**Background**

Rural clinics run short of blood, vaccines and medicines while the roads to them are slow or cut. A health-supply operator needs a battery-electric delivery drone that takes off and lands vertically and flies between sites on a wing. The clinics have a flat yard, no runway and no trained crew. One person handles the aircraft there.

**Goals**

- Carry a 4 kg parcel of up to 200 × 125 × 115 mm, loaded from above with the battery in place.
- Fly for one hour and cover 70 km on one charge.
- Give at least 1.5 times its loaded weight in vertical thrust.
- Let one person change the battery without tools.
- Come apart with hand tools, so that its largest piece lies on a van floor of 2.0 × 1.4 m.

**Constraints**

- Volume: 20 aircraft a year.
- Take-off mass: at most 18 kg with the parcel.
- Assembled, with its lifting propellers at any angle, it fits a shelter bay 2.7 m wide, 2.4 m long and 0.5 m high.
- The structure, battery mounting and parcel floor carry 4 g in flight and on landing. It lands on flat ground at 0.5 m/s.
- It works outdoors, in rain and dust.
- A person beside the aircraft can cut all propeller drives without relying on the flight computer, from a point at least 0.5 m to the side of the lifting propellers' sweep.
- The maker is a small aircraft workshop with milling, turning, routing, sheet cutting and forming, welding, several kinds of 3D printing, composite lay-up, vacuum forming and painting. Subcontractors mould, cast and make circuit boards, and catalogue suppliers cover drives, tube, electronics and fasteners.

The designer's answer:

## What one hour and 70 km ask for

Covering 70 km in an hour means 19.4 m/s. My mass budget is 10.5 kg without cargo. The foam and nylon chosen below are heavier, and I estimate 12.0 kg, so I size for 16 kg at take-off, or 157 N.

- **Hover:** 39 N from each of four rotors, about 2.3 kW in all.
- **Cruise:** 17 N of thrust, about 550 W.
- **4 g cases:** 157 N on the cargo floor, 141 N from the battery, 190 N of lift on each outer wing.

The wing has 0.82 m². At 230 Pa it needs a lift coefficient of 157 / (230 × 0.82) = 0.83. Flat-bottomed sections about 13% thick reach some 1.2 at this size and speed, which leaves room above the stall. The mean over a flight is 650 W. The battery holds 43.2 V × 18 Ah = 778 Wh.

## Separate rotors for lifting and cruising

| Choice | Alternative | Why it loses |
|---|---|---|
| Wing, four fixed lift rotors, one pusher | Multirotor without a wing | 2.3 kW for an hour is 2,300 Wh, three of these batteries |
| Fixed rotors | Tilting the front pair for cruise | Their 155 mm pitch needs 7,500 rpm to reach 19.4 m/s before giving thrust, and a jammed tilt joint prevents a level landing |
| 556 mm pusher | 300 mm pusher that clears the ground | About 13% more cruise power by momentum theory, some 70 Wh from a reserve of 128 |
| Two wing spars | One spar | A front rotor's 70 N × 0.67 m = 47 N m would twist one tube; spars 130 mm apart take it as a 360 N couple |
| Sintered nylon shells | Moulded laminate | Lighter, but each shape needs a mould for 20 sets a year, and bosses and hinge seats must be added |

The pusher's disc reaches 107 mm below floor level. It therefore turns only in the air, and an angle sensor lets its controller park the blades level.

## Rotors clear of pod and wing

The lift propellers are 470 mm across. With the booms at y ±387, their discs stay 42 mm outboard of the pod's sides. The front disc ends 315 mm ahead of the wing and the rear one starts 123 mm behind it. The rotors' middle lies at 23% of the root chord. The battery in the nose balances the tail, and I estimate a balance point within 5 mm of that middle.

Each boom is a 35 × 33 carbon tube strapped under both spars. Its weakest section is at the front one of two 17 mm lead holes between the straps. With both rotors at 70 N it sees about 42 N m, which gives about 80 MPa on the remaining section, before stress concentration.

Each lift motor stands on a 4 mm plywood plate between two slit clamps. Aluminium sleeves take the screws' preload past the wood, and a dowel keeps the mount upright.

## A wing that comes off

The main spar is 25 × 22 in the centre. At the pod's anchor it carries 190 N × 0.68 m = 129 N m. Its section modulus is 614 mm³, so the stress is 210 MPa if the rear spar and skin give no help. A 21.9 mm joiner enters 110 mm into the centre spar and one M4 screw locks it. A smaller rear joiner stops the wing twisting, and the electrical plug mates as the wing slides home.

The cores are pocketed foam, each in one 0.15 mm glass cloth. It closes the outer wings into torsion boxes. Round the centre it is cut open for the pod and the controllers, so the two spars take the twist there.

## A pod loaded from above

The cargo box is 226 × 142 × 129 mm inside. Between its roof and the battery lies a 230 mm well, so a full-length parcel drops in and slides aft. The hatch lifts off four pairs of magnets. The battery has two hook-and-loop straps and one plug. Four M5 bolts hold the wing to the pod.

## Tail and controls

Two fins carry the stabiliser between their tops, above the lift rotors. Every surface turns on a carbon rod in three bushed lugs. Servo arm and horn are both 17 mm long, so the surface follows one to one.

| Drive | Torque needed, estimated | Available, rated / peak |
|---|---|---|
| Lift rotor, hover / 70 N | 0.8 / 1.5 N m | 1.1 / 1.6 N m |
| Pusher, cruise / standing | 0.9 / 2.1 N m | 1.2 / 2.1 N m |
| Aileron at 20° | 230 Pa × 0.484 m × (0.078 m)² × 0.2 = 0.14 N m | 0.4 / 0.8 N m |
| Elevator, rudder at 25° | under 0.05 N m | 0.25 / 0.5 N m |

The motors drive their propellers directly, each on two 688 ball bearings. The pusher has no torque margin at full standing thrust, so its speed controller's current limit has to be set before release.

## Materials and processes for 20 sets a year

| Pieces | Material | Process and what it asks |
|---|---|---|
| Pod shells, hatch, fairing, fins, control surfaces, carriers, covers, anchors, saddles, end ribs, dome, button holder | PA12 | Sintered; thin skins with ribs, and ways out for powder |
| Wing and stabiliser cores | Foam | Routed; open pockets with rounded corners |
| Cover strips, wing skins, cargo box, belly skids | Foam | Laser-cut, flat |
| Glass skins | Fabric | Laser-cut, laid round the cores in epoxy |
| Frames, floors, trays, shelf, firewall, root ribs, motor plates | Plywood | Laser-cut, flat |
| Motor clamps | Aluminium 6061-T6 | Milled from plate, drilled and tapped |
| Boom straps, controller plates | Aluminium 5052-H32 | Laser-cut; straps folded and rolled |
| Horns, propeller plates | Aluminium 6061-T6 | Laser-cut; horn eyes reamed |
| Pusher spacer, sleeves | Aluminium 6061-T6 | Turned |
| Spar bushes, boom pins and plugs; board spacers | PA6; acetal | Turned |
| Strap liners, fin pads | EPDM | Laser-cut |
| Power board | FR4 | Etched and populated |

Motors, propellers, controllers, servos, battery, avionics, bearings and fasteners are bought. So are the carbon tubes, cut and drilled by their maker.

## Leads and the stop button

Two 6.5 mm leads run aft from the battery plug through the frames to a power board with five fused outlets. Lift motor and tail leads run inside the booms, with grommets where the motor leads leave the carbon.

The arming button sits in the left wing's tip. Latched in, it makes four transistors cut the common return of all five drives, whatever the autopilot does. If its lead breaks in flight, the drives stay on. I prefer that to falling, but it means the crew must test the button before each flight. The clinics have no trained crew, so the power board must read the return's voltage, which climbs to the battery's once the return is cut. The autopilot must refuse to arm until it has seen that with the button in, since power-up and since the last landing. A transistor that has failed closed then keeps the voltage low, and so the aircraft on the ground. Neither the reading nor this refusal is in the model yet.

## Assembly and service

1. Bond the firewall, frames, nose and floors into the pod, then fit avionics and pusher motor.
2. Slide anchors and saddles onto the spars, bond the core over them and lay the cloth.
3. Bolt on the wing and strap up the booms with their motors.
4. Slide on the outer wings, then the fins, and screw the stabiliser between them.
5. Close the fairing, test without propellers, then fit them.

For transport, one screw frees each outer wing, four free the stabiliser and one frees each fin. The autopilot and wing bolts are under the fairing.

## Check against the brief

| Target | Verdict |
|---|---|
| 4 kg parcel, 200 × 125 × 115 mm, loaded from above | Met: 226 × 142 × 129 mm inside |
| One hour, 70 km | To be tested: about 650 of 778 Wh |
| Thrust 1.5 times weight | Met by calculation: 4 × 70 / 157 = 1.78 |
| Battery change without tools | Met: hatch on magnets, two hook-and-loop straps, one plug |
| Largest piece on 2.0 × 1.4 m | Met: 1.79 × 1.24 m over the blades' sweep |
| 20 a year | Not shown: no moulds needed, but the workshop's hours per aircraft have to be worked out |
| At most 18 kg | Met by estimate: 16 kg; to be weighed |
| Bay 2.7 × 2.4 × 0.5 m | Met: 2.40 × 2.16 × 0.43 m, elevators up, pusher parked |
| 4 g | To be tested: proof load on wing, joiners, booms, battery mounting and cargo floor |
| Landing at 0.5 m/s | To be tested: foam runners should give about 9 mm |
| Rain and dust | To be tested: upstand inside the hatch seam, foam tape under the fairing. Ten cooling slots in the belly are open, so the power board needs a protective coating and the slots a dust screen first |
| Stop point 0.5 m clear | Met: 577 mm outboard of the rotors' sweep |

I accept the first and last of these weak spots. The second still needs a change, and the third a limit in the autopilot:

- The estimated mass is 1.5 kg over my budget.
- Losing a lift rotor in hover loses the aircraft. It must hover only over a fenced landing area with nobody inside, and gain or lose wing speed only over ground kept clear of people. This need is missed: how far both reach has to be worked out from height, speed and wind, and each yard checked for room.
- All five motors at peak would draw 196 A for seconds, above the 150 A rating of fuse and plug. The autopilot must therefore hold the sum below 150 A, by the power board's current signal. It must throttle the pusher first, then all four lift rotors alike, so that the aircraft stays level; 70 N from each lift rotor takes 4 × 35 = 140 A at 43.2 V, but more as the battery sags, so the cap may trim it. The 1.5 times weight asked for, 4 × 59 N, takes about 140 × (59 / 70)^1.5 = 108 A, or 130 A at 36 V.
- With the battery out, the aircraft sits back 4.9° onto rubber pads under its fins.

The model that follows doesn't have the landing area, the button check or the current cap. I won't release the aircraft for flight until the area is in place, and until the button check and the current cap have worked on a tied-down aircraft.

design.py (build123d, millimetres) builds the pieces and their assembly, and ends with product, the parts list, where each made piece names the folder of its shop programs. Its other words: bodies: what moves as one, the first standing still; joins: how the copies of a body hold; joints: a tree, each at 0 in the pose drawn; loops: pins that close a linkage; cables: drawn only; order: each copy with the way it comes from, and how far; show: about six seconds of the product at work; carries: the load of its use; yearly: how many are made in a year; spec: the ratings, loads, sizes and flows of such a product; drives: what moves each axis; tools: tool points with their payload; balances: it walks, flies, swims or balances. Part 1 of 4:

FILE: design.py
"""Lift-plus-cruise delivery drone: four lift rotors on two booms, one pusher, a high wing and an inverted-U tail."""
import math
from collections import namedtuple
from functools import cache

from build123d import *

# x forward from the wing's leading edge, y to the left, z up from the floor. Copy 1 of a pair is the right one.

SIDES = (-1, 1)
CUT = Mode.SUBTRACT
AFT, FORE, DOWN, UP, ACROSS = (-1, 0, 0), (1, 0, 0), (0, 0, -1), (0, 0, 1), (0, 1, 0)
BOND = 0.1  # room for glue in foam, and between ground or machined faces
SLIP = 0.2  # room on each side of what is bonded into a sintered or laser-cut piece
PLY, CHAMFER = 3, 0.5
GRIP = 0.02  # a plug is so much tighter than its socket
CLEAR = {3: 3.4, 4: 4.5, 5: 5.5}  # clearance holes
INSERT = {3: 5, 4: 6, 5: 8}  # lengths of the heat-set inserts

# Wing. Its own origin is the root's leading edge, in the plane of the flat underside.
SPAN, KINK_Y, WING_Z = 2400, 440, 188
ROOT_CHORD, TIP_CHORD = 362, 292
# The aerofoil's corners, from the trailing edge along the underside and back over the top: per cent of the chord, and the radius that rounds each
WING_CORNERS = [(100, 0, 0), (6, 0, 52), (1.2, 2.1, 12), (-0.3, 4.4, 5), (1.6, 7.1, 20), (7, 10.2, 80), (20, 12.9, 240),
                (39.5, 13, 540), (60.7, 10.7, 550), (79.2, 6.8, 540), (100, 0.4, 0)]
GLASS = 0.15  # skin of wing and stabiliser
Spar = namedtuple("Spar", "x z d bore")
MAIN_SPAR, REAR_SPAR = Spar(-120, 18, 25, 22), Spar(-250, 12.5, 20, 18)
OUTER_MAIN_SPAR, OUTER_REAR_SPAR = MAIN_SPAR._replace(d=24), REAR_SPAR._replace(d=12, bore=10)
MAIN_SPAR_END, REAR_SPAR_END = 880, 940
MAIN_JOINER_REACH, REAR_JOINER_REACH, MAIN_JOINER_BORE, REAR_JOINER_BORE = 110, 40, 18.5, 6.5
JOINER_TIP = (1.5, 6)  # taper that finds the socket
SPAR_BUSH_BORE = 10.2  # leaves the nylon room to swell round the rear joiner
STRIP, ROOF, CELL_R, FOAM_RIB = 2, 2.5, 10, 6  # cover strip, foam left over a cell, corner of a cell, foam between two cells
NOSE_CELL, MID_CELL, TAIL_CELL, SPAR_CELL = (-104, -42), (-236, -138), (-320, -264), 20.5
REBATE, OUTER_REBATE_X, OUTER_REBATE_Y = (-324, -38), -268, 1190
NOSE_STEPS, MID_STEPS, TAIL_STEPS, LEAD_X = (-56, -74), (-218, -198, -174), (-302, -286), -185
BUTTON_AT, BUTTON_D, BUTTON_BODY, BUTTON_WALL, BUTTON_WELL, BUTTON_HOLDER = (-157, 12), 8, 12, 3, 19, 24  # in the left wing's tip
CONNECTOR, CONNECTOR_TONGUE, CONNECTOR_AT = (20, 8, 12), 5, (-193, 13)  # six pins, at the wing roots and the fins
SERVO_CONNECTOR = (10, 6, 8)  # three pins, at the stabiliser's ends
CUTOUT_R = 3  # inside corners beside ailerons and elevators
ANCHOR_Y, ANCHOR_W, ANCHOR_BEAM, ANCHOR_BOSS, ANCHOR_X = 99, 20, 7, 12, (-288, -72)
BOLT_X, BOLT_WELL = (-85, -275), 16
SLEEVE = 2  # wall round a spar
SADDLE_X, SADDLE_HALF, SADDLE_BASE = (-283, -87), 50, 1.2
LOCK_Y, LOCK_BOSS = 41, 4
SPIGOT_X, SPIGOT_D = (-168, -202), 16  # cable ways into the boom
EAR_X, EAR_Y, TRAY_SCREW_X = (-146, -228), 116, (-146, -200)
PLATE_T, PLATE_Y = 0.8, (110, 347)  # controller plate
ESC_SIZE, ESC_Y, ESC_SCREW = (30, 68, 11), 240, 30
HEAT_SINK, HEAT_FINS = (26, 49, 11), 13  # under a speed controller
TRAY_X, TRAY_HALF, TRAY_SCREW_Y = (-206, -140), 88, 82
PILOT_SIZE, PILOT_X, DAMPER = (44, 84, 14), -173, 3

# Booms and motor mounts
BOOM_Y, BOOM_Z = 387, 167
BOOM_D, BOOM_BORE, BOOM_END = 35, 33, -775
TAIL_TUBE_D, TAIL_TUBE_X = 37, (-1000, -635)
PLUG_L, PLUG_LID, PLUG_WALL = 7.5, 1.5, 2
FRONT_X, REAR_X = 550, -720
STRAP_L, STRAP_T, STRAP_R, STRAP_LEG, STRAP_HALF = 48, 2, 2, 2, 33.5
STRAP_SCREW, LINER, LINER_SQUEEZE = (18, 28.5), (10, 4), 0.8
PIN_D, PIN_L, PIN_X = 5, 12, (MAIN_SPAR.x + 20, REAR_SPAR.x - 20)
CLAMP_T, CLAMP_D, CLAMP_BAR, CLAMP_BAR_Z, CLAMP_R, CLAMP_FILLET = 7, 46, 92, (23, 31), 3.2, 1.6
PINCH_Y, PINCH_LUG, PINCH_SLIT, PINCH_EDGE, PINCH_THREAD = 28, 3, (8, 11), 32, 7
MOTOR_PLATE, MOTOR_PLATE_Z, TENON = (64, 92, 4), 25, 60
BOOM_NOSE = FRONT_X + MOTOR_PLATE[0] / 2 + CLAMP_T
VENT_R, VENT_W = (24, 32), 6
MOTOR_PCD, MOTOR_LEAD_R, LEAD_HOLE, GROMMET_BORE = 30, 19, 13, 10
MOTOR_SLEEVE, MOUNT_DOWEL = (7, 4.3), (3, 8)

# Motors and propellers
Motor = namedtuple("Motor", "d shoulder cone seat")
LIFT_MOTOR, PUSHER_MOTOR = Motor(55, 50, 58, 60), Motor(57, 61, 62, 63)
MOTOR_BASE, SHAFT_D, BEARING_D, BEARING_W, BEARING_Z = 6, 8, 16, 5, 3  # bearing 688
STATOR_BORE, STATOR_Z, TEETH, POLES = 22, 14, 12, 14
Prop = namedtuple("Prop", "d pitch root tip hub")
LIFT_PROP, PUSHER_PROP = Prop(470, 155, 37, 16, 7), Prop(556, 254, 37, 18, 8)
PROP_HUB_D, PROP_PILOT, PROP_SCREWS, ROOT_TWIST = 30, 4, 12, 16
PROP_PLATE = (22, 2)  # clamps a lift propeller's hub
PUSHER_Z, SPACER_BORE, SPACER_L = 171, 8.1, 32
SPACER_D = 16  # leaves a wall round the drive pins
DRIVE_PIN, DRIVE_PIN_HOLE, DRIVE_PIN_R = (2, 6), (2.05, 4), 6
PARK_MAGNET, PARK_SENSOR, PARK_FLANGE = (6, 2.5), (12, 3), (16, 3)  # on the pusher's shaft and in the firewall
SHAFT_END = 1  # over a motor's foot
PROP_NUT, PROP_WASHER = (13, 6.8), (16, 8.4, 1.6)  # ISO 4032 and ISO 7089 M8

# Pod
POD_HALF, POD_Z, POD_R, POD_WALL = 110, (20, 249), 16, 1
POD_TAIL = -375
POD_JOINT, LAP, RIM, RIM_T = -40, 12, 7, 2.4
RIB_T, RIB_DEPTH, KEEL_Y, STRINGER_Z = 2.4, 4.5, 40, 89  # inside the shells
SWEEP_Z, SWEEP_ANGLE, SWEEP_R = 95, 33, 100  # the belly rises to the rear wall
NOSE = [(POD_JOINT, POD_HALF, *POD_Z, POD_R), (20, POD_HALF, *POD_Z, POD_R), (80, 107, 23, 246, 16), (150, 99, 28, 236, 16),
        (220, 90, 33, 221, 15), (290, 79, 36, 201, 15), (348, 68, 39, 180, 14), (420, 53, 43, 143, 13), (480, 36, 50, 105, 12),
        (505, 26, 55, 88, 10), (514, 18, 60, 81, 8), (518, 9, 66, 76, 4)]  # x, half width, belly, top, corner
HATCH_LINE = [(-40, 267), (-28, 250), (0, 218), (38, 188), (77, 166), (116, 151), (156, 140), (218, 134),
              (275, 137), (313, 150), (348, 179), (368, 209)]
SEAM, TOE_X, TOE_Y, TOE_Z = 0.3, 9, 94, 204
COAMING, COAMING_H, GUTTER = (5.6, 7.4), 3, 3.4  # upstand inside the hatch's seam, from the outer face; lip under the fairing's rear seam
WING_SEAL, SEAL_GAP = (5, 1.5), 1  # foam tape between fairing and wing
FAIRING_SCREW = (92, 230)
MAGNETS, MAGNET_D, MAGNET_T = [(55, 93), (268, 67)], 12, 3
PEG_D, PEG_X, PEG_FUNNEL = 4, 13, 10
NOTCH = (20, 12, 7)  # for a fingertip under the hatch, on the left side
PUCK_X, PUCK_D, PUCK_SIDE, PUCK_TOP, PUCK_H, PUCK_PCD = -112, 98, 9, 52, 22, 76
PUCK_LEAD_X, PUCK_LEAD_D = PUCK_X - 32, 9  # the receiver's lead goes down through the fairing
PUCK_COLLAR, PUCK_WEEP = (12, 3), (4, 1.5)  # a collar keeps rain from that hole, and a notch in the dome's rear rim lets it out
FRAME_X, FRAME_LEG, FLOOR_Z, DUCT_Y, DUCT_Z = (-100, -160, -215), 82, 40, 95, (67, 112, 157)
FLOOR_X, FLOOR_RIB_X, FLOOR_RIB_T = 30, (30, 160, 280), (6, 4, 8)  # the front rib carries the battery
FIREWALL, FIREWALL_Z, FIREWALL_WINDOW, SIDE_RIB_Z = (204, 6), (113, 221), (56, 72), 137
SHELF_X, SHELF_HALF, SHELF_Z, SHELF_SCREW_X, SHELF_SCREW_Y = (-366, -223), 90, 109, (-235, -316), 82
BOX_SIZE, BOX_WALL, BOX_X, BOX_LOAD_X, BOX_STOP = (250, 154, 141), 6, -97, 126, 2.5
DOOR_X, DOOR_EAR, DOOR_TENON, DOOR_PULL = 13, 12, 60, 18
BATTERY_SIZE, BATTERY_R, BATTERY_X, BATTERY_SLIDE, BATTERY_STOP = (152, 110, 110), 11, 316, 60, 393
TRAY_END, TRAY_W = 320, 116
TIE_W, TIE_T, BATTERY_TIE_X = 16, 1.2, (256, 302)
SOCKET_SIZE, SOCKET_X, PLUG_GRIP = (26, 13, 26), 18, 20  # QS8
PITOT_D, PITOT_L, PITOT_Z, AIRSPEED_SIZE, NIPPLE_Y = 4, 40, 71, (8, 22, 22), 4
STATIC_X, STATIC_Z, STATIC_D, STATIC_NIPPLE = 416, 97, 3, 12  # a port in each side of the nose
RANGER_SIZE, RANGER_X, RANGER_Z = (22, 36, 13), -250, 41
SKID_X, SKID_Y, SKID_W, SKID_TOE = (-222, 292), 70, 15, 3  # foam runners under the frames and floor ribs
SHELF_ESC_AT, MODEM_AT, MODEM_SIZE = (-341, 36), (-343, -55), (34, 54, 14)
BOARD, BOARD_X, BOARD_SCREW, BOARD_LIFT, BOARD_SPACER_D = (84, 140, 1.6), -269, (37, 50), 6, 7
BOARD_CORNER, BOARD_HOLE = 3, 3.2
INLETS, INLET_HOLE, LUG = [(8, 48), (-10, 48)], 5.3, (10, 22, 1.5, 7)  # plus and minus; a lug's width, reach, thickness and barrel
# The first pin of each plug on the power board, from its middle, and the pitch of its pins
OUTLETS, OUTLET_PITCH = [(36, 18 * k - 3.6) for k in range(-2, 3)], 7.2  # XT60
XT60, XT60_GRIP, XT60_PIN = (8.2, 15.8, 15.5), 8, 4.5
PILOT_PLUG, BUTTON_PLUG, PILOT_PITCH = (-37, 8), (-37, -10), 2.5  # JST XH
SERVO_PLUG, SERVO_PITCH = (-37, -32), 5  # XT30

# Tail. The stabiliser's own origin is its leading edge, in the plane of the flat underside.
TAIL_HALF, EDGE_HALF, SKIN = 9, 0.65, 0.85  # half thickness of fins and stabiliser, of a trailing edge; sintered skins
STAB_X, STAB_Z, STAB_CHORD, STAB_FLAT = -1203, 396, 170, (-97, -34)
STAB_CORNERS = [(-STAB_CHORD, TAIL_HALF - EDGE_HALF, 0), (STAB_FLAT[0], 0, 15), (-16.9, 0, 74), (2.3, 8.7, 2), (-6, 13.5, 24),
                (-37.2, 19, 255), (-90.7, 18.7, 495), (-STAB_CHORD, TAIL_HALF + EDGE_HALF, 0)]  # x, z, radius
STAB_SPAR, STAB_CELL, STAB_CELL_R = Spar(-42, TAIL_HALF, 8, 6), (-92, -52), 5.5
END_RIB, END_BLOCK, STAB_SOCKET = 1.5, 32, 18
STAB_END = BOOM_Y - TAIL_HALF - END_RIB
STAB_SCREW_X, STAB_SCREW_Y, STAB_LEAD_X, STAB_PLUG_Y, STAB_PLUG_WAY = (-48, -78), 369, -63, 361, 13
FIN_FOOT, FIN_KNEE, FIN_TIP = (-1130, 87), (-1006, 185), (-1219, 411)  # leading edge
FIN_NOSE, FIN_HEEL_X, FIN_RAKE, FIN_TAPER = (34, 90, 40), -1231, 19.5, 59
FIN_SPAR, FIN_SPAR_TOP, FIN_RIB_Z = Spar(36, 0, 8, 6), 383, (152, 242, 312, 378)  # x from the hinge
FIN_STRUT_X, FIN_STRUT_W, FIN_WEB = (-1040, -1236), 13, 1  # box strut, from the socket's axis to the stabiliser's height
SOCKET_END, TAIL_SPIGOT, TAIL_SCREW_X = -1101, 45, -978
TAIL_INSERT_R = 17.2  # the fin screw's insert is set flush with the spigot, so that the tail tube bears on it
COLLAR_X, COLLAR = -1082, (45, 5)
RUDDER_Z, RUDDER_HORN_Z = (113, 395), 152
FIN_PAD = (66, 10, 4)

# Control surfaces and their drives
Servo = namedtuple("Servo", "long high thick cover")
WING_SERVO, TAIL_SERVO = Servo(30, 28, 10, (48, 50)), Servo(24, 22, 8, (42, 38))
SERVO_FACE, OUTPUT_X, ARM_Y, ARM, LUG_T, LUG_REACH, SERVO_SCREW_Z = -9, -5, -13, 17, 1.2, 4, -4
ROD_D, ROD_HOLE, HORN_T, HORN_TAB, COVER_T = 2, 2.03, 1.5, (-22, -9), 1
CLEVIS, CLEVIS_SLOT, CLEVIS_THREAD, ROD_NUT = (17, 7, 5), (6, 2.2), 6, (4, 1.6)  # M2
Flap = namedtuple("Flap", "length nose chord droop swing pin bush eye lip servo reach depth")
AILERON = Flap(484, 11.6, 77.8, 8.1, 20, 3, 4.5, 3.5, 6, WING_SERVO, 77, 11.6)
ELEVATOR = Flap(286, 6, 47, 0, 25, 2, 3.5, 2.8, 3.8, TAIL_SERVO, 44, TAIL_HALF)
RUDDER = Flap((RUDDER_Z[1] - RUDDER_Z[0]) / math.cos(math.radians(FIN_RAKE)), 6, 38, 0, 25, 2, 3.5, 2.8, 3.8, TAIL_SERVO, 77, TAIL_HALF)
AILERON_X, AILERON_Y = -285, 908
ELEVATOR_X, ELEVATOR_Y = ELEVATOR.chord - STAB_CHORD, 144
COVE, RAIL_BACK, END_GAP, RUDDER_GAP, HINGE_LUG, HINGE_INSET = 0.7, 1.6, 1, 2.2, 4, 22
HINGE_PLAY, LUG_FLOAT = 0.3, 0.8  # the middle lug locates a surface, and the outer two float
BUSH_L, BUSH_PLAY, GLUE_PORT = 3, 0.04, 11  # plain bearing in each lug; from a lug to where the rod is bonded

RAKE = math.radians(FIN_RAKE)
FIN_FORE, FIN_UP = Vector(math.cos(RAKE), 0, math.sin(RAKE)), Vector(-math.sin(RAKE), 0, math.cos(RAKE))
MOTOR_Z = BOOM_Z + MOTOR_PLATE_Z + MOTOR_PLATE[2]
FIREWALL_X = POD_TAIL + POD_WALL
TAIL_JOINT_X = TAIL_TUBE_X[0] + TAIL_SPIGOT
DECK_Z = FLOOR_Z + PLY
BOARD_Z = SHELF_Z + PLY + BOARD_LIFT
PILOT_Z = WING_Z + ANCHOR_BEAM + PLY + DAMPER
STAB_PLUG_Z = STRIP + SERVO_CONNECTOR[1] / 2
SPAR_BUSH_L = REAR_JOINER_REACH - JOINER_TIP[1]
CLAMP_X = (MOTOR_PLATE[0] + CLAMP_T) / 2  # from a motor's axis
DOWEL_X = (FRONT_X - CLAMP_X, REAR_X + CLAMP_X)
STRAP_Z = STRAP_LEG + STRAP_R + STRAP_T  # top of a strap's flanges over the boom's axis
MOTOR_SCREWS = [(MOTOR_PCD / 2 * math.cos(a), MOTOR_PCD / 2 * math.sin(a)) for a in map(math.radians, (45, 135, 225, 315))]


# ---------------------------------------------------------------- plain features

def aim(at, way):
    """A place whose z axis points that way."""
    return Location(Plane(origin=at, z_dir=way))


def about(middle, size):
    return middle - size / 2, middle + size / 2


def block(xs, ys, zs, mode=Mode.ADD):
    """A box between these limits."""
    with Locations((min(xs), min(ys), min(zs))):
        Box(*(abs(b - a) for a, b in (xs, ys, zs)), align=Align.MIN, mode=mode)


def boss(d, length, way, *places, mode=Mode.ADD):
    """Cylinders that start at these places."""
    with Locations(*[aim(p, way) for p in places]):
        Cylinder(d / 2, length, align=(Align.CENTER, Align.CENTER, Align.MIN), mode=mode)


def bore(d, depth, way, *places):
    boss(d, depth, way, *places, mode=CUT)


def insert_holes(size, way, *places):
    """Holes for heat-set inserts, with room for the screw's tip."""
    bore(size + 1, INSERT[size] + 1.5, way, *places)


def corners(xs, ys):
    return [(min(xs), min(ys)), (max(xs), min(ys)), (max(xs), max(ys)), (min(xs), max(ys))]


def outline(points, radius=0, plane=Plane.XY):
    """A polygon with rounded corners."""
    with BuildSketch(plane) as sketch:
        with BuildLine():
            Polyline(*points, close=True)
        make_face()
        if radius:
            fillet(sketch.vertices(), radius)
    return sketch.sketch


def slab(points, radius, zs, mode=Mode.ADD):
    """A rounded polygon between two heights."""
    extrude(outline(points, radius, Plane.XY.offset(min(zs))), abs(zs[1] - zs[0]), dir=UP, mode=mode)


def turned(*profile, mode=Mode.ADD):
    """A profile of (radius, z), revolved about z."""
    revolve(outline(profile, plane=Plane.XZ), Axis.Z, mode=mode)


def between(table, at):
    """A value from a table of (place, value), in straight steps."""
    table = sorted(table)
    (a, u), (b, v) = next((pair for pair in zip(table, table[1:]) if at <= pair[1][0]), table[-2:])
    return u + (v - u) * (at - a) / (b - a)


def mirrored(piece, plane=Plane.XZ):
    with BuildPart() as part:
        add(piece)
        mirror(about=plane, mode=Mode.REPLACE)
    return part.part


# ---------------------------------------------------------------- foam cores and their skins

Pocket = namedtuple("Pocket", "points radius depth")
CORE_END, OUTER_ROOT, TIP_Y = KINK_Y - PLY, KINK_Y + PLY, SPAN / 2
RUN_OUT = 14  # a pocket that is open at an end runs on this far


def chord_at(y):
    return between([(0, ROOT_CHORD), (OUTER_ROOT, ROOT_CHORD), (TIP_Y, TIP_CHORD)], abs(y))


def chord_x(percent, y):
    return chord_at(y) * (1 - percent / 100) - ROOT_CHORD


def wing_corners(y):
    return [(Vector(chord_x(u, y), y, chord_at(y) * v / 100), radius) for u, v, radius in WING_CORNERS]


def stab_corners(y):
    return [(Vector(x, y, z), radius) for x, z, radius in STAB_CORNERS]


def contour(section, out=0):
    """Tangent arcs round a section's corners, moved outward by out."""
    points = [point for point, _ in section]
    normals = [Vector(ACROSS).cross(b - a).normalized() for a, b in zip(points, points[1:])]
    last, edges = points[0] + normals[0] * out, []
    for (corner, radius), before, after in zip(section[1:], normals, normals[1:]):
        middle = (before + after).normalized()
        arc = [corner - middle * radius / middle.dot(before) + normal * (radius + out) for normal in (before, middle, after)]
        last, edges = arc[2], [*edges, Edge.make_line(last, arc[0]), Edge.make_three_point_arc(*arc)]
    return [*edges, Edge.make_line(last, points[-1] + normals[-1] * out)]


def aerofoil(section, out):
    edges = contour(section, out)
    return Wire([*edges, Edge.make_line(edges[-1] @ 1, edges[0] @ 0)])


def wing_section(y, out=0):
    return aerofoil(wing_corners(y), out)


def stab_section(y):
    return aerofoil(stab_corners(y), 0)


def wing_height(x, y):
    return between([(p.X, p.Z) for edge in contour(wing_corners(y)[4:]) for p in edge.positions([0.25, 0.5, 0.75, 1])], x)


def layer(sections, inside, outside):
    """What lies between two distances over an aerofoil, from one section to the other."""
    bands = [(contour(section, inside), contour(section, outside)) for section in sections]
    return Solid.make_loft([Wire([*a, Edge.make_line(a[-1] @ 1, b[-1] @ 1), *b[::-1], Edge.make_line(b[0] @ 0, a[0] @ 0)]) for a, b in bands], ruled=True)


def prism(section, half):
    """That section, centred and drawn out to both sides."""
    return Solid.extrude(Face(section).translate((0, -half - section.center().Y, 0)), (0, 2 * half, 0))


def cell(points, radius=CELL_R):
    """A pocket in the wing, as deep as leaves its roof."""
    return Pocket(points, radius, round(min(wing_height(x, y) for x, y in points) - ROOF, 1))


def nose_cells(ys):
    """A cell whose roof rises in steps, as the wing's top does."""
    return [cell(corners((NOSE_CELL[0], x), ys)) for x in (NOSE_CELL[1], *NOSE_STEPS)]


def mid_cells(ys, front=MID_CELL[1]):
    return [cell(corners((x, front), ys)) for x in (MID_CELL[0], *MID_STEPS)]


def spar_cell(ys):
    """Over the main spar, between the two webs that tie it to the top."""
    return cell(corners(about(MAIN_SPAR.x, SPAR_CELL), ys))


def tail_cells(ys):
    return [cell(corners((x, TAIL_CELL[1]), ys)) for x in (TAIL_CELL[0], *TAIL_STEPS)]


def both_sides(pockets):
    return [Pocket([(x, s * y) for x, y in p.points], p.radius, p.depth) for s in SIDES for p in pockets]


def rail_x(flap):
    """From a hinge forward to the face that its carrier is bonded on."""
    return flap.nose + COVE + RAIL_BACK


def tongue_half(flap):
    return flap.servo.cover[1] / 2 + 2


def bay_x(flap):
    return flap.reach - OUTPUT_X


def sleeve_top(spar):
    return spar.z + spar.d / 2 + SLEEVE


def centre_pockets():
    open_end, anchor = CORE_END + RUN_OUT, about(ANCHOR_Y, ANCHOR_W + 4 * BOND)
    saddle, saddle_x = (BOOM_Y - SADDLE_HALF - BOND, open_end), (SADDLE_X[0] - BOND, SADDLE_X[1] + BOND)
    main, rear, behind = sleeve_top(MAIN_SPAR) + BOND, sleeve_top(REAR_SPAR) + BOND, REAR_SPAR.x - REAR_SPAR.d / 2 - SLEEVE - CELL_R
    spans, end = [(115, 220), (226, 331)], (337, CORE_END - FOAM_RIB)
    half = [Pocket(corners((ANCHOR_X[0] - BOND, ANCHOR_X[1] + BOND), anchor), CELL_R, ANCHOR_BOSS + BOND),
            Pocket(corners((behind, MAIN_SPAR.x), anchor), CELL_R, rear),
            Pocket(corners((MID_STEPS[1], MAIN_SPAR.x + 30), anchor), CELL_R, main),
            cell(corners(saddle_x, saddle)),
            Pocket(corners((behind, saddle_x[1]), saddle), CELL_R, rear),
            Pocket(corners((MID_STEPS[1], saddle_x[1]), saddle), CELL_R, main),
            cell(corners(MID_CELL, (60, open_end))),
            *[pocket for ys in spans for pocket in (*nose_cells(ys), spar_cell(ys), *mid_cells(ys)[1:], *tail_cells(ys))],
            *mid_cells(end)[1:],
            *[cell(corners(xs, end)) for xs in ((SADDLE_X[1] + 5, NOSE_CELL[1]), (TAIL_CELL[0], SADDLE_X[0] - 5))]]
    return [Pocket(corners(REBATE, (-open_end, open_end)), CELL_R, STRIP), *both_sides(half)]


def centre_windows():
    """Through the core, under the fairing: between the anchors, and over their middles for the leads."""
    return [corners(MID_CELL, (-ANCHOR_Y, ANCHOR_Y)), corners((TAIL_CELL[0], NOSE_CELL[1]), about(0, 2 * (ANCHOR_Y - FOAM_RIB) - ANCHOR_W))]


def bolt_wells():
    return [(x, s * ANCHOR_Y, 0) for x in BOLT_X for s in SIDES]


def outer_rebate(inset=0):
    """Wide as far as the aileron, and narrow from there to the tip."""
    root, step, tip = OUTER_ROOT - RUN_OUT, AILERON_Y - AILERON.length / 2 - 6 - inset, OUTER_REBATE_Y - inset
    front = lambda y: between([(OUTER_ROOT, REBATE[1]), (TIP_Y, chord_x(10.5, TIP_Y))], y) - inset
    wide, narrow = REBATE[0] + inset, OUTER_REBATE_X + inset
    return [(wide, root), (front(root), root), (front(tip), tip), (narrow, tip), (narrow, step), (wide, step)]


def aileron_tongue():
    return AILERON_X, AILERON_X + bay_x(AILERON) + WING_SERVO.cover[0] / 2 + 6


def outer_pockets(side):
    """The left wing's tip has one more, for the arming button."""
    spans = [(449, 590), (596, 735), (741, 874), (881, 935), (942, 1060), (1066, OUTER_REBATE_Y - 4)]
    nose = lambda rear, a, b: [(rear, a), (chord_x(11.6, a), a), (chord_x(11.6, b), b), (rear, b)]
    tail, tongue = (spans[0][0], AILERON_Y - AILERON.length / 2 - 10), aileron_tongue()
    button = Pocket(corners(about(BUTTON_AT[0], BUTTON_HOLDER + 2 * BOND), (spans[-1][0], TIP_Y + RUN_OUT)), CELL_R, BUTTON_HOLDER + BOND)
    return [Pocket(outer_rebate(), CELL_R, STRIP),
            Pocket(corners((tongue[0], tongue[1] + BOND), about(AILERON_Y, 2 * (tongue_half(AILERON) + BOND))), CELL_R, sleeve_top(OUTER_REAR_SPAR) + BOND),
            Pocket(corners(about(LEAD_X - 8, 40), (OUTER_ROOT - RUN_OUT, AILERON_Y)), CELL_R, 20),
            Pocket(corners(about(BUTTON_AT[0], SPAR_CELL), (spans[2][0], spans[-1][1])), CELL_R, BUTTON_AT[1] + 3),
            *[pocket for ys in spans[:3] for pocket in (cell(nose(NOSE_CELL[0], *ys)), spar_cell(ys), *mid_cells(ys))],
            *[cell(corners((NOSE_CELL[0], NOSE_STEPS[1] - 6), ys)) for ys in spans[:2]],
            *tail_cells(tail),
            *[pocket for ys in spans[3:] for pocket in (cell(nose(MID_CELL[0], *ys)), *mid_cells(ys, round(chord_x(20, ys[1]))))],
            *[cell(corners((OUTER_REBATE_X + 3, MID_STEPS[1]), ys)) for ys in spans[4:]],
            *[button] * (side > 0)]


def outer_channels():
    """Each spar's channel runs out into a cell."""
    return [(OUTER_MAIN_SPAR, (OUTER_ROOT, MAIN_SPAR_END + 20)), (OUTER_REAR_SPAR, (OUTER_ROOT, REAR_SPAR_END + 20))]


def aileron_cutout():
    return corners((-ROOT_CHORD - RUN_OUT, AILERON_X + rail_x(AILERON)), about(AILERON_Y, AILERON.length + 2 * END_GAP))


def stab_pockets():
    open_end, tongue = STAB_END + RUN_OUT, about(ELEVATOR_Y, 2 * (tongue_half(ELEVATOR) + BOND))
    bed = (STAB_FLAT[0] + 1, STAB_FLAT[1] + 1)
    half = [Pocket(corners((ELEVATOR_X, STAB_SPAR.x), tongue), STAB_CELL_R, TAIL_HALF + 2 + BOND),
            Pocket(corners((bed[0] - 9, bed[1] + 4), tongue), STAB_CELL_R, 15),
            Pocket(corners(bed, (STAB_END - END_BLOCK - BOND, open_end)), STAB_CELL_R, 15),
            Pocket(corners(STAB_CELL, (4, tongue[0] - 6)), STAB_CELL_R, 14),
            Pocket(corners(STAB_CELL, (ELEVATOR_Y, open_end)), STAB_CELL_R, 14)]
    return [Pocket(corners((bed[0], bed[1] - 2), (-open_end, open_end)), STAB_CELL_R, STRIP), *both_sides(half)]


def elevator_cutout():
    half = ELEVATOR_Y + ELEVATOR.length / 2 + END_GAP
    return corners((-STAB_CHORD - RUN_OUT, ELEVATOR_X + rail_x(ELEVATOR)), (-half, half))


def hollow(pockets):
    cutters = [Solid.extrude(outline(p.points, p.radius, Plane.XY.offset(-1)).face(), (0, 0, p.depth + 1)) for p in pockets]
    add(cutters, mode=CUT)


def channel(spar, ys):
    """A round-topped groove for a spar, open below, with a round far end."""
    with BuildSketch(Plane.XZ.offset(-max(ys))) as groove:
        with Locations((spar.x, 0)):
            SlotCenterToCenter(2 * spar.z, spar.d + 2 * BOND, rotation=90)
    extrude(groove.sketch, abs(ys[1] - ys[0]), mode=CUT)
    revolve(groove.sketch.split(Plane.YZ.offset(spar.x)), Axis((spar.x, max(ys), 0), UP), 180, mode=CUT)


def make_centre_wing():
    with BuildPart() as part:
        add(prism(wing_section(0), CORE_END))
        hollow(centre_pockets())
        for spar in (MAIN_SPAR, REAR_SPAR):
            channel(spar, (-KINK_Y, KINK_Y))
        for points in centre_windows():
            slab(points, CELL_R, (-1, 60), CUT)
        bore(BOLT_WELL, 60, UP, *bolt_wells())
    return part.part


def outer_core(side):
    with BuildPart() as part:
        loft([Face(wing_section(OUTER_ROOT)), Face(wing_section(TIP_Y))], ruled=True)
        hollow(outer_pockets(side))
        for spar, ys in outer_channels():
            channel(spar, (KINK_Y, ys[1]))
        slab(aileron_cutout(), CUTOUT_R, (-1, 60), CUT)
    return part.part


def make_left_wing():
    return outer_core(1)


def make_right_wing():
    return mirrored(outer_core(-1))


def make_stabiliser():
    with BuildPart() as part:
        add(prism(stab_section(0), STAB_END))
        hollow(stab_pockets())
        channel(STAB_SPAR, (-BOOM_Y, BOOM_Y))
        slab(elevator_cutout(), CUTOUT_R, (-1, 30), CUT)
    return part.part


def cover_strip(xs):
    """Closes a spar's channel and the cells beside it, between the saddles and round the anchors."""
    with BuildPart() as part:
        block(xs, (-CORE_END, CORE_END), (0, STRIP))
        for s in SIDES:
            slab(corners((ANCHOR_X[0] - SEAM, ANCHOR_X[1] + SEAM), about(s * ANCHOR_Y, ANCHOR_W + 2 * SEAM)), CELL_R - 1, (-1, 5), CUT)
            slab(corners((SADDLE_X[0] - SEAM, SADDLE_X[1] + SEAM), (s * (BOOM_Y - SADDLE_HALF - SEAM), s * SPAN)), CELL_R, (-1, 5), CUT)
    return part.part


def make_front_strip():
    return cover_strip((MID_CELL[1], REBATE[1] - SEAM))


def make_rear_strip():
    return cover_strip((REBATE[0] + SEAM, MID_CELL[0]))


def make_wing_skin():
    """Closes the underside of an outer wing; turned over for the right one."""
    tongue = aileron_tongue()
    with BuildPart() as part:
        slab(outer_rebate(SEAM), CELL_R, (0, STRIP))
        block((-ROOT_CHORD, 0), (0, OUTER_ROOT), (-1, 5), CUT)
        slab(corners((tongue[0] - RUN_OUT, tongue[1] + SEAM), about(AILERON_Y, 2 * (tongue_half(AILERON) + SEAM))), CELL_R, (-1, 5), CUT)
    return part.part


def make_stabiliser_strip():
    half = STAB_END - END_BLOCK - SEAM
    with BuildPart() as part:
        block((STAB_FLAT[0] + 1 + SEAM, STAB_FLAT[1] - 1 - SEAM), (-half, half), (0, STRIP))
        for s in SIDES:
            block((-STAB_CHORD, STAB_CELL[1] + 1 + SEAM), about(s * ELEVATOR_Y, 2 * (tongue_half(ELEVATOR) + SEAM)), (-1, 5), CUT)
    return part.part


Cloth = namedtuple("Cloth", "sections upper lower")  # with its cutouts in the top and in the underside


def servo_window(flap, hinge, y):
    long, wide = flap.servo.cover
    return corners(about(hinge + bay_x(flap), long + 2 * SEAM), about(y, wide + 2 * SEAM))


def centre_cloth():
    """Open under the fairing and over the pod, and round the controller plates and the saddles' feet."""
    feet = (REAR_SPAR.x - STRAP_L / 2 - 2, MAIN_SPAR.x + STRAP_L / 2 + 2)
    return Cloth([wing_corners(s * KINK_Y) for s in SIDES],
                 [corners((-ROOT_CHORD - RUN_OUT, REBATE[1]), about(0, 2 * (POD_HALF - WING_SEAL[0])))],
                 [corners((-ROOT_CHORD - RUN_OUT, REBATE[1]), about(0, 2 * (POD_HALF + CUTOUT_R))),
                  corners(MID_CELL, about(0, 2 * BOOM_Y)), *[corners(feet, about(s * BOOM_Y, 2 * LOCK_Y + 11)) for s in SIDES]])


def outer_cloth():
    return Cloth([wing_corners(OUTER_ROOT), wing_corners(TIP_Y)], [aileron_cutout()], [aileron_cutout(), servo_window(AILERON, AILERON_X, AILERON_Y)])


def stab_cloth():
    """Open round the servo covers, and where the end ribs stand on the fins' ledges."""
    ledges = [corners(about(STAB_LEAD_X, 44), (s * (STAB_SCREW_Y - 8), s * (STAB_END + RUN_OUT))) for s in SIDES]
    return Cloth([stab_corners(s * STAB_END) for s in SIDES], [elevator_cutout()],
                 [elevator_cutout(), *ledges, *[servo_window(ELEVATOR, ELEVATOR_X, s * ELEVATOR_Y) for s in SIDES]])


def glass_skin(cloth):
    """A cutout that is in both faces goes right through."""
    with BuildPart() as part:
        add(layer(cloth.sections, 0, GLASS))
        for points in cloth.upper:
            slab(points, CUTOUT_R, (1, 60), CUT)
        for points in cloth.lower:
            slab(points, CUTOUT_R, (-1, 1), CUT)
    return part.part


def make_centre_glass_skin():
    return glass_skin(centre_cloth())


def make_left_glass_skin():
    return glass_skin(outer_cloth())


def make_right_glass_skin():
    return mirrored(make_left_glass_skin())


def make_stabiliser_glass_skin():
    return glass_skin(stab_cloth())


# ---------------------------------------------------------------- wing structure

def root_rib(main_spar):
    with BuildPart() as part:
        add(prism(wing_section(0), PLY / 2))
        for spar in (main_spar, OUTER_REAR_SPAR):
            bore(spar.d + 2 * SLIP, 2 * PLY, ACROSS, (spar.x, -PLY, spar.z))
        with BuildSketch(Plane.XZ):
            with Locations(CONNECTOR_AT):
                Rectangle(CONNECTOR[0] + 2 * SLIP, CONNECTOR[1] + 2 * SLIP)
            with Locations((-159, 22)):
                SlotOverall(38, 26)
            with Locations((-223, 16)):
                SlotOverall(28, 20)
            with Locations((-62, 21)):
                SlotOverall(64, 24)
            with Locations((-282, 11)):
                SlotOverall(34, 10)
        extrude(amount=PLY, both=True, mode=CUT)
    return part.part


def make_root_rib():
    return root_rib(MAIN_SPAR)


def make_outer_root_rib():
    return root_rib(OUTER_MAIN_SPAR)


def connector_socket(size):
    """Its face is z = 0; the plug comes from +z."""
    with BuildPart() as part:
        slab(corners(about(0, size[0]), about(0, size[1])), 1, (-size[2], 0))
        slab(corners(about(0, size[0] - 3), about(0, size[1] - 3)), 1, (-CONNECTOR_TONGUE - 1, 0), CUT)
        chamfer(part.faces().sort_by(Axis.Z)[-1].inner_wires()[0].edges(), 0.6)
    return part.part


def connector_plug(size, play):
    with BuildPart() as part:
        slab(corners(about(0, size[0]), about(0, size[1])), 1, (0, size[2]))
        slab(corners(about(0, size[0] - 3 - play), about(0, size[1] - 3 - play)), 1, (-CONNECTOR_TONGUE, 0))
    return part.part


def make_lead_socket():
    return connector_socket(CONNECTOR)


def make_lead_plug():
    """It floats in its socket, since it mates blind as the wing slides home."""
    return connector_plug(CONNECTOR, 1)


def make_tail_plug():
    return connector_plug(CONNECTOR, -GRIP)


def make_servo_socket():
    return connector_socket(SERVO_CONNECTOR)


def make_servo_plug():
    return connector_plug(SERVO_CONNECTOR, -GRIP)


def make_button_holder():
    """Its well keeps the button under the tip's face, safe from knocks. The well's floor is z = 0."""
    well = TIP_Y - OUTER_REBATE_Y - BUTTON_WALL
    with BuildPart() as part:
        block(about(0, BUTTON_HOLDER), about(0, BUTTON_HOLDER), (-BUTTON_WALL, well))
        bore(BUTTON_WELL, well, UP, (0, 0, 0))
        bore(BUTTON_D + 2 * SLIP, BUTTON_WALL, DOWN, (0, 0, 0))
    return part.part


def tube(d, inside, xs=None, ys=None):
    """Roll-wrapped carbon tube along x or y."""
    start, way = ((min(xs), 0, 0), FORE) if xs else ((0, min(ys), 0), ACROSS)
    length = abs((xs or ys)[1] - (xs or ys)[0])
    boss(d, length, way, start)
    if inside:
        bore(inside, length, way, start)


def carbon_tube(d, inside, ys, lock_holes=()):
    with BuildPart() as part:
        tube(d, inside, ys=ys)
        if lock_holes:
            bore(CLEAR[5], d, DOWN, *[(0, y, 0) for y in lock_holes])
    return part.part


def make_main_spar():
    return carbon_tube(MAIN_SPAR.d, MAIN_SPAR.bore, (-KINK_Y, KINK_Y), [s * (BOOM_Y + LOCK_Y) for s in SIDES])


def make_rear_spar():
    """With the main spar it takes the booms' pitching moment into the pod."""
    return carbon_tube(REAR_SPAR.d, REAR_SPAR.bore, (-CORE_END, CORE_END))


def make_spar_bush():
    """The rear joiner's socket, bonded in the rear spar's end behind the root rib."""
    r, neck, inside, shoulder = (REAR_SPAR.bore - BOND) / 2, OUTER_REAR_SPAR.d / 2, SPAR_BUSH_BORE / 2, SPAR_BUSH_L - PLY
    with BuildPart() as part:
        turned((inside, 0), (r, 0), (r, shoulder), (neck, shoulder), (neck, shoulder + PLY), (inside, shoulder + PLY))
    return part.part


def make_outer_main_spar():
    return carbon_tube(OUTER_MAIN_SPAR.d, OUTER_MAIN_SPAR.bore, (KINK_Y, MAIN_SPAR_END))


def make_outer_rear_spar():
    return carbon_tube(OUTER_REAR_SPAR.d, OUTER_REAR_SPAR.bore, (KINK_Y, REAR_SPAR_END))


def joiner(spar, inside, reach, lock_hole=False):
    """Half of it is bonded in an outer spar; the other half has a tapered tip."""
    r, (tip, end) = (spar.bore - BOND) / 2, about(KINK_Y, 2 * reach)
    with BuildPart() as part:
        revolve(outline([(inside / 2, tip), (r - JOINER_TIP[0], tip), (r, tip + JOINER_TIP[1]), (r, end), (inside / 2, end)]), Axis.Y)
        if lock_hole:
            bore(CLEAR[4], spar.d, DOWN, (0, BOOM_Y + LOCK_Y, 0))
    return part.part


def make_main_joiner():
    return joiner(OUTER_MAIN_SPAR, MAIN_JOINER_BORE, MAIN_JOINER_REACH, lock_hole=True)


def make_rear_joiner():
    return joiner(OUTER_REAR_SPAR, REAR_JOINER_BORE, REAR_JOINER_REACH)


def make_stabiliser_spar():
    half = STAB_END - END_BLOCK + STAB_SOCKET - BOND
    return carbon_tube(STAB_SPAR.d, STAB_SPAR.bore, (-half, half))


def sleeves(half):
    """A sleeve round each wing spar, on a web down to the underside."""
    for spar in (MAIN_SPAR, REAR_SPAR):
        boss(spar.d + 2 * SLEEVE, 2 * half, ACROSS, (spar.x, -half, spar.z))
        block(about(spar.x, spar.d / 3), (-half, half), (0, spar.z))


def spar_bores(half):
    for spar in (MAIN_SPAR, REAR_SPAR):
        bore(spar.d + 2 * SLIP, 2 * half, ACROSS, (spar.x, -half, spar.z))


def make_pod_anchor():
    """The left one: takes two wing bolts, the controller plate outboard and the autopilot's tray inboard."""
    half = ANCHOR_W / 2
    plate_ears = [(x, EAR_Y - ANCHOR_Y, PLATE_T) for x in EAR_X]
    tray_ears = [(x, TRAY_SCREW_Y - ANCHOR_Y, ANCHOR_BEAM) for x in TRAY_SCREW_X]
    with BuildPart() as part:
        slab(corners(ANCHOR_X, (-half, half)), half - BOND, (0, ANCHOR_BOSS))
        block((REAR_SPAR.x + 10, MAIN_SPAR.x - 16), (-half, half), (ANCHOR_BEAM, ANCHOR_BOSS), CUT)
        sleeves(half)
        for x, y, _ in plate_ears + tray_ears:
            slab(corners(about(x, 10), (0, y + math.copysign(5, y))), 3, (PLATE_T, ANCHOR_BEAM))
        slab(corners((REAR_SPAR.x + 30, MAIN_SPAR.x - 34), (-5, 5)), 3, (0, ANCHOR_BEAM), CUT)
        spar_bores(half)
        bore(CLEAR[5], ANCHOR_BOSS, UP, *[(x, 0, 0) for x in BOLT_X])
        insert_holes(3, UP, *plate_ears)
        insert_holes(3, DOWN, *tray_ears)
    return part.part


def make_right_anchor():
    return mirrored(make_pod_anchor())


def strap_screws(x):
    return [(x + a * STRAP_SCREW[0], b * STRAP_SCREW[1]) for a in SIDES for b in SIDES]


def make_boom_saddle():
    """Ties a boom to both spars; the leads drop into the boom through its two spigots."""
    axis, half, spars = BOOM_Z - WING_Z, SADDLE_HALF, (MAIN_SPAR.x, REAR_SPAR.x)
    foot, ear_y = axis + STRAP_Z, BOOM_Y - PLATE_Y[1] + 5
    columns = [(x, y, foot) for spar_x in spars for x, y in strap_screws(spar_x)]
    ears = [(x, s * ear_y, PLATE_T) for x in EAR_X for s in SIDES]
    locks = [(MAIN_SPAR.x, s * LOCK_Y, -LOCK_BOSS) for s in SIDES]
    with BuildPart() as part:
        slab(corners(SADDLE_X, (-half, half)), CELL_R, (0, SADDLE_BASE))
        for s in SIDES:
            block((SADDLE_X[0] + 4, SADDLE_X[1] - 4), about(s * STRAP_SCREW[1], 2), (0, 9))
            block(MID_CELL, (s * (ear_y - 5 - SEAM), s * half), (0, PLATE_T + 1.2))
        for x in spars:
            block(about(x, STRAP_L), (-STRAP_SCREW[1], STRAP_SCREW[1]), (foot, 0))
            for s in SIDES:
                extrude(outline([(s * 9, -2), (s * 30, -2), (s * 30, foot + 2.5), (s * 20.5, foot + 2.5), (s * 16, -7)], plane=Plane.YZ.offset(x)),
                        STRAP_SCREW[0] - 4, both=True, mode=CUT)
        boss(10, -foot, UP, *columns)
        boss(9, 6, UP, *ears)
        boss(10, LOCK_BOSS + MAIN_SPAR.z / 2, UP, *locks)
        boss(PIN_D + 5, 9, UP, *[(x, 0, 0) for x in PIN_X])
        sleeves(half)
        bore(BOOM_D + BOND, ROOT_CHORD, AFT, (0, 0, axis))
        boss(SPIGOT_D, 6, DOWN, *[(x, 0, 0) for x in SPIGOT_X])
        bore(SPIGOT_D - 2, 12, DOWN, *[(x, 0, 4) for x in SPIGOT_X])
        for s in SIDES:
            block(MID_CELL, (s * (ear_y - 5 - SEAM), s * half), (0, PLATE_T), CUT)
        spar_bores(half)
        insert_holes(4, UP, *columns, *locks)
        bore(CLEAR[4], LOCK_BOSS + MAIN_SPAR.z, UP, *locks)
        insert_holes(3, UP, *ears)
        bore(PIN_D + 2 * SLIP, PIN_L, DOWN, *[(x, 0, PIN_L / 2 - 1) for x in PIN_X])
    return part.part


STRAP_INSIDE = BOOM_D / 2 + LINER[1] - LINER_SQUEEZE


def make_boom_strap():
    """Its flanges seat on the saddle's inserts; its two liners are then squeezed, and press the boom into the saddle with 1 kN."""
    r = STRAP_INSIDE
    bend = r + STRAP_T + STRAP_R
    with BuildPart() as part:
        with BuildSketch(Plane.YZ):
            with BuildLine():
                RadiusArc((0, -r), (r, 0), -r)
                Line((r, 0), (r, STRAP_LEG))
                RadiusArc((r, STRAP_LEG), (bend, STRAP_Z), STRAP_R + STRAP_T)
                Polyline((bend, STRAP_Z), (STRAP_HALF, STRAP_Z), (STRAP_HALF, STRAP_Z - STRAP_T), (bend, STRAP_Z - STRAP_T))
                RadiusArc((r + STRAP_T, STRAP_LEG), (bend, STRAP_Z - STRAP_T), STRAP_R)
                Line((r + STRAP_T, STRAP_LEG), (r + STRAP_T, 0))
                RadiusArc((0, -r - STRAP_T), (r + STRAP_T, 0), -r - STRAP_T)
                mirror(about=Plane.YZ)
            make_face()
        extrude(amount=STRAP_L / 2, both=True)
        bore(CLEAR[4], 2 * STRAP_T, DOWN, *[(x, y, STRAP_Z) for x, y in strap_screws(0)])
    return part.part


def make_strap_liner():
    with BuildPart() as part:
        tube(2 * STRAP_INSIDE, 2 * (STRAP_INSIDE - LINER[1]), xs=about(0, LINER[0]))
        split(bisect_by=Plane.XY, keep=Keep.BOTTOM)
    return part.part


def make_boom_pin():
    r = PIN_D / 2
    with BuildPart() as part:
        turned((0, 0), (r, 0), (r, PIN_L - CHAMFER), (r - CHAMFER, PIN_L), (0, PIN_L))
    return part.part


def heat_sink_window(x, y):
    slab(corners(about(x, HEAT_SINK[0] + 1), about(y, HEAT_SINK[1] + 1)), 1, (0, PLY), CUT)


def make_controller_plate():
    """Carries two speed controllers, whose fins stand through it into the air under the wing."""
    with BuildPart() as part:
        slab(corners((MID_CELL[0] + SEAM, MID_CELL[1] - SEAM), PLATE_Y), 2, (0, PLATE_T))
        bore(CLEAR[3], PLATE_T, UP, *[(x, y, 0) for x in EAR_X for y in (EAR_Y, PLATE_Y[1] - 5)])
        bore(CLEAR[3], PLATE_T, UP, *[(x, ESC_Y + s * ESC_SCREW, 0) for x in SPIGOT_X for s in SIDES])
        for x in SPIGOT_X:
            heat_sink_window(x, ESC_Y)
    return part.part

def make_autopilot_tray():
    with BuildPart() as part:
        slab(corners(TRAY_X, (-TRAY_HALF, TRAY_HALF)), 3, (0, PLY))
        bore(CLEAR[3], PLY, UP, *[(x, s * TRAY_SCREW_Y, 0) for x in TRAY_SCREW_X for s in SIDES])
        for s in SIDES:
            slab(corners(about(PILOT_X, 36), (s * 50, s * 76)), 6, (0, PLY), CUT)
    return part.part


# ---------------------------------------------------------------- booms and motor mounts

# A boom's holes are drilled in one set-up: two pins clock it in its saddle, and a dowel clocks each motor mount on it
DOWEL_HOLE = MOUNT_DOWEL[0] + 0.03


def make_boom():
    with BuildPart() as part:
        tube(BOOM_D, BOOM_BORE, xs=(BOOM_END, BOOM_NOSE))
        bore(SPIGOT_D + 1, BOOM_D, UP, *[(x, 0, 0) for x in SPIGOT_X])
        bore(PIN_D + BOND, BOOM_D, UP, *[(x, 0, 0) for x in PIN_X])
        bore(DOWEL_HOLE, BOOM_D, DOWN, *[(x, 0, 0) for x in DOWEL_X])
        bore(LEAD_HOLE, BOOM_D, UP, (FRONT_X - MOTOR_LEAD_R, 0, 0), (REAR_X + MOTOR_LEAD_R, 0, 0))
    return part.part


def make_tail_tube():
    with BuildPart() as part:
        tube(TAIL_TUBE_D, BOOM_D + BOND, xs=TAIL_TUBE_X)
        bore(LEAD_HOLE, BOOM_D, UP, (REAR_X + MOTOR_LEAD_R, 0, 0))
        bore(CLEAR[4], BOOM_D, DOWN, (TAIL_SCREW_X, 0, 0))
        bore(DOWEL_HOLE, BOOM_D, DOWN, (DOWEL_X[1], 0, 0))
    return part.part


def make_boom_plug():
    """Keeps rain out of the boom's front end"""
    rim, r = BOOM_D / 2, (BOOM_BORE - BOND) / 2
    with BuildPart() as part:
        turned((0, 0), (rim, 0), (rim, PLUG_LID), (r, PLUG_LID), (r, PLUG_L - CHAMFER), (r - CHAMFER, PLUG_L),
               (r - PLUG_WALL, PLUG_L), (r - PLUG_WALL, PLUG_LID), (0, PLUG_LID))
    return part.part


def make_grommet():
    inside, neck = GROMMET_BORE / 2, LEAD_HOLE / 2
    with BuildPart() as part:
        turned((inside, -4.5), (neck, -4.5), (neck + 0.8, -3.3), (neck, -3.3), (neck, 0), (neck + 1.5, 0), (neck + 1.5, 1.5), (inside, 1.5))
    return part.part


def motor_clamp(tube_d):
    """A slit ring under a bar, whose slot takes the motor plate's tenon. The tube's axis is z, and y is up."""
    r, bar = CLAMP_D / 2, CLAMP_BAR / 2
    waist, lug = (math.sqrt(r * r - y * y) for y in (CLAMP_BAR_Z[0] - 8, PINCH_LUG))
    with BuildPart() as part:
        with BuildSketch() as shape:
            with BuildLine():
                Polyline((-waist, CLAMP_BAR_Z[0] - 8), (-waist, CLAMP_BAR_Z[0]), (-bar, CLAMP_BAR_Z[0]), (-bar, CLAMP_BAR_Z[1]), (bar, CLAMP_BAR_Z[1]),
                         (bar, CLAMP_BAR_Z[0]), (PINCH_EDGE, CLAMP_BAR_Z[0]), (PINCH_EDGE, PINCH_LUG), (lug, PINCH_LUG))
                ThreePointArc((lug, PINCH_LUG), (0, -r), (-waist, CLAMP_BAR_Z[0] - 8))
            make_face()
            fillet(shape.vertices().filter_by(lambda v: abs(v.X) < bar - 1 and math.isclose(v.Y, CLAMP_BAR_Z[0])), CLAMP_R)
            fillet(shape.vertices().filter_by(lambda v: math.isclose(v.X, lug)), CLAMP_FILLET)
            fillet(shape.vertices().filter_by(lambda v: math.isclose(v.X, -waist) and v.Y < CLAMP_BAR_Z[0] - 7), CLAMP_R)
            Circle((tube_d + BOND) / 2, mode=CUT)
            Polygon(*corners((0, CLAMP_BAR), PINCH_SLIT), align=None, mode=CUT)
            with Locations((0, MOTOR_PLATE_Z + MOTOR_PLATE[2] / 2)):
                SlotCenterToCenter(TENON + 2 * SLIP, MOTOR_PLATE[2] + SEAM, mode=CUT)
        extrude(amount=CLAMP_T / 2, both=True)
        bore(CLEAR[3], PINCH_SLIT[0] - PINCH_LUG, ACROSS, (PINCH_Y, PINCH_LUG, 0))
        bore(3, PINCH_THREAD, ACROSS, (PINCH_Y, PINCH_SLIT[1], 0))
        bore(2.5, PINCH_THREAD + 3, ACROSS, (PINCH_Y, PINCH_SLIT[1], 0))
        bore(DOWEL_HOLE, r, ACROSS, (0, -r, 0))
    return part.part


def make_front_clamp():
    return motor_clamp(BOOM_D)


def make_rear_clamp():
    return motor_clamp(TAIL_TUBE_D)


def make_motor_plate():
    """The motor's screws have hexagon heads, so that a spanner reaches them between plate and boom."""
    long, wide, thick = MOTOR_PLATE
    with BuildPart() as part:
        with BuildSketch():
            Rectangle(long, wide)
            Rectangle(long + 2 * CLAMP_T, TENON)
            with PolarLocations(sum(VENT_R) / 2, 4, 45):
                SlotCenterToCenter(VENT_R[1] - VENT_R[0], VENT_W, mode=CUT)
            with Locations(*MOTOR_SCREWS):
                Circle(MOTOR_SLEEVE[0] / 2 + BOND, mode=CUT)
            with Locations((MOTOR_LEAD_R, 0)):
                Circle(GROMMET_BORE / 2, mode=CUT)
            Circle(5, mode=CUT)
        extrude(amount=thick)
    return part.part


def make_motor_sleeve():
    """Takes a motor screw's preload through the plywood"""
    return ring(*MOTOR_SLEEVE, MOTOR_PLATE[2])


def make_firewall_sleeve():
    return ring(*MOTOR_SLEEVE, FIREWALL[1])


# ---------------------------------------------------------------- control surfaces
# A surface's own origin is the middle of its hinge line, which runs along y; its horn is on the -z side.

def flap_section(flap, inset=0):
    """A round nose and a wedge to the trailing edge; with an inset, the room inside."""
    slope = math.asin(flap.nose / math.hypot(flap.chord, EDGE_HALF)) - math.atan2(EDGE_HALF, flap.chord)
    r, edge = flap.nose - inset, 0.5 if inset else EDGE_HALF
    tail = (r / math.cos(slope) - edge) / math.tan(slope)
    x, z = -r * math.sin(slope), r * math.cos(slope)
    with BuildSketch(Plane.XZ.rotated((0, -flap.droop, 0))) as sketch:
        with BuildLine():
            Polyline((x, z), (-tail, edge), (-tail, -edge), (x, -z))
            ThreePointArc((x, -z), (r, 0), (x, z))
        make_face()
    return sketch.sketch


def hinge_stations(flap):
    return [s * (flap.length / 2 - HINGE_INSET) for s in (-1, 0, 1)]


def flap_plan(length, skew):
    return [(x, s * length / 2 + skew * x) for x, s in ((-100, -1), (20, -1), (20, 1), (-100, 1))]


def control_surface(flap, horns, skew=0):
    """A hollow sintered surface with three notches for hinge lugs, and pockets for its horn. Once it is hinged, its rod is bonded through ports on the horn's side, well away from the lugs."""
    stations, reach = hinge_stations(flap), flap.length
    ribs = [*stations, stations[0] / 2, stations[2] / 2]
    fan, gap = math.radians(flap.swing + 3), flap.eye + 0.6
    notch = lambda y: HINGE_LUG + 2 * (LUG_FLOAT if y else HINGE_PLAY)
    ports = [stations[0] + GLUE_PORT, -GLUE_PORT, GLUE_PORT, stations[2] - GLUE_PORT]
    with BuildPart() as room:
        extrude(flap_section(flap, SKIN), reach, both=True)
        slab(flap_plan(flap.length - 2.4, skew), 0, (-40, 40), Mode.INTERSECT)
        for y in ribs:
            block((-100, 20), about(y, 1), (-40, 40), CUT)
        bore(2 * gap + 4, HINGE_LUG + 8, ACROSS, *[(0, y - HINGE_LUG / 2 - 4, 0) for y in stations])
        bore(flap.pin + 2.6, GLUE_PORT, ACROSS, *[(0, y - GLUE_PORT / 2, 0) for y in ports])
        bore(4, flap.nose, DOWN, *[(0, y, 0) for y in ports])
        for y in stations:
            block((-gap, 20), about(y, notch(y) + 2.2), (-40, 40), CUT)
        for y in horns:
            block((HORN_TAB[0] - 1.2, HORN_TAB[1] + 1.2), about(y, HORN_T + 2.4), (-40, 0.4), CUT)
    with BuildPart() as part:
        extrude(flap_section(flap), reach, both=True)
        slab(flap_plan(flap.length, skew), 0, (-40, 40), Mode.INTERSECT)
        add(room.part, mode=CUT)
        for y in stations:
            with BuildSketch(Plane.XZ.offset(-y)):
                Circle(gap)
                edge = [(-gap * math.sin(fan) + k * math.cos(fan), gap * math.cos(fan) + k * math.sin(fan)) for k in (0, 25)]
                Polygon(*[(x, -z) for x, z in edge], *edge[::-1], align=None)
            extrude(amount=notch(y) / 2, both=True, mode=CUT)
        bore(flap.pin + HINGE_PLAY, 2 * reach, ACROSS, (0, -reach, 0))
        bore(2, flap.nose + 1, DOWN, *[(0, y, 0) for y in ports])
        ends = sorted([-flap.length / 2, *ribs, flap.length / 2])
        bore(4.5, flap.nose, FORE, *[(flap.nose / 2, (a + b) / 2, 0) for a, b in zip(ends, ends[1:])])  # the powder's way out
        for y in horns:
            block((HORN_TAB[0] - SLIP, HORN_TAB[1] + SLIP), about(y, HORN_T + 2 * SLIP), (-40, -1), CUT)
    return part.part


def make_aileron():
    return control_surface(AILERON, (-ARM_Y, ARM_Y))


def make_elevator():
    return control_surface(ELEVATOR, (-ARM_Y, ARM_Y))


def hinge_point(z):
    """The rudder's hinge line at that height."""
    return Vector(FIN_HEEL_X - (z - FIN_FOOT[1]) * math.tan(RAKE) + RUDDER.chord / math.cos(RAKE), 0, z)


def rudder_place(side, z, y=0):
    return Location(Plane(origin=hinge_point(z) + Vector(0, y, 0), x_dir=FIN_FORE, z_dir=(0, side, 0)))


RUDDER_MID_Z = sum(RUDDER_Z) / 2
RUDDER_BAY_Z = RUDDER_HORN_Z - ARM_Y * math.cos(RAKE)


@cache
def make_left_rudder():
    return control_surface(RUDDER, [(RUDDER_MID_Z - RUDDER_HORN_Z) / math.cos(RAKE)], math.tan(RAKE))


def make_right_rudder():
    return mirrored(make_left_rudder())


def hinge_lugs(flap):
    for y in hinge_stations(flap):
        boss(2 * flap.eye, HINGE_LUG, ACROSS, (0, y - HINGE_LUG / 2, 0))
        block((0, rail_x(flap) - 0.2), about(y, HINGE_LUG), (-flap.eye, flap.eye))


def bush_seats(flap):
    bore(flap.bush + 2 * BOND, HINGE_LUG, ACROSS, *[(0, y - HINGE_LUG / 2, 0) for y in hinge_stations(flap)])


def hinge_bush(flap):
    return ring(flap.bush, flap.pin + BUSH_PLAY, BUSH_L)


@cache
def servo_room(flap, top):
    """What a servo's bay takes out: the cover's rebate, the room up to top less two screw bosses, and a way for the lead at each end."""
    servo, (long, wide) = flap.servo, flap.servo.cover
    with BuildPart() as room:
        slab(corners(about(0, long - 3), about(0, wide - 3)), 2, (-flap.depth, top))
        slab(corners(about(0, long + 0.4), about(0, wide + 0.4)), 3, (-flap.depth - 1, COVER_T - flap.depth))
        for s in SIDES:
            block((s * (servo.long / 2 + 0.5), s * long), (-3.5, 3.5), (LUG_T / 2, top + 1), CUT)
        boss(1.8, min(top, 7), UP, *[(s * (servo.long / 2 + LUG_REACH), 0, 0) for s in SIDES])
        block((-4, 4), about(0, wide + 7), (-3, top))
    return room.part
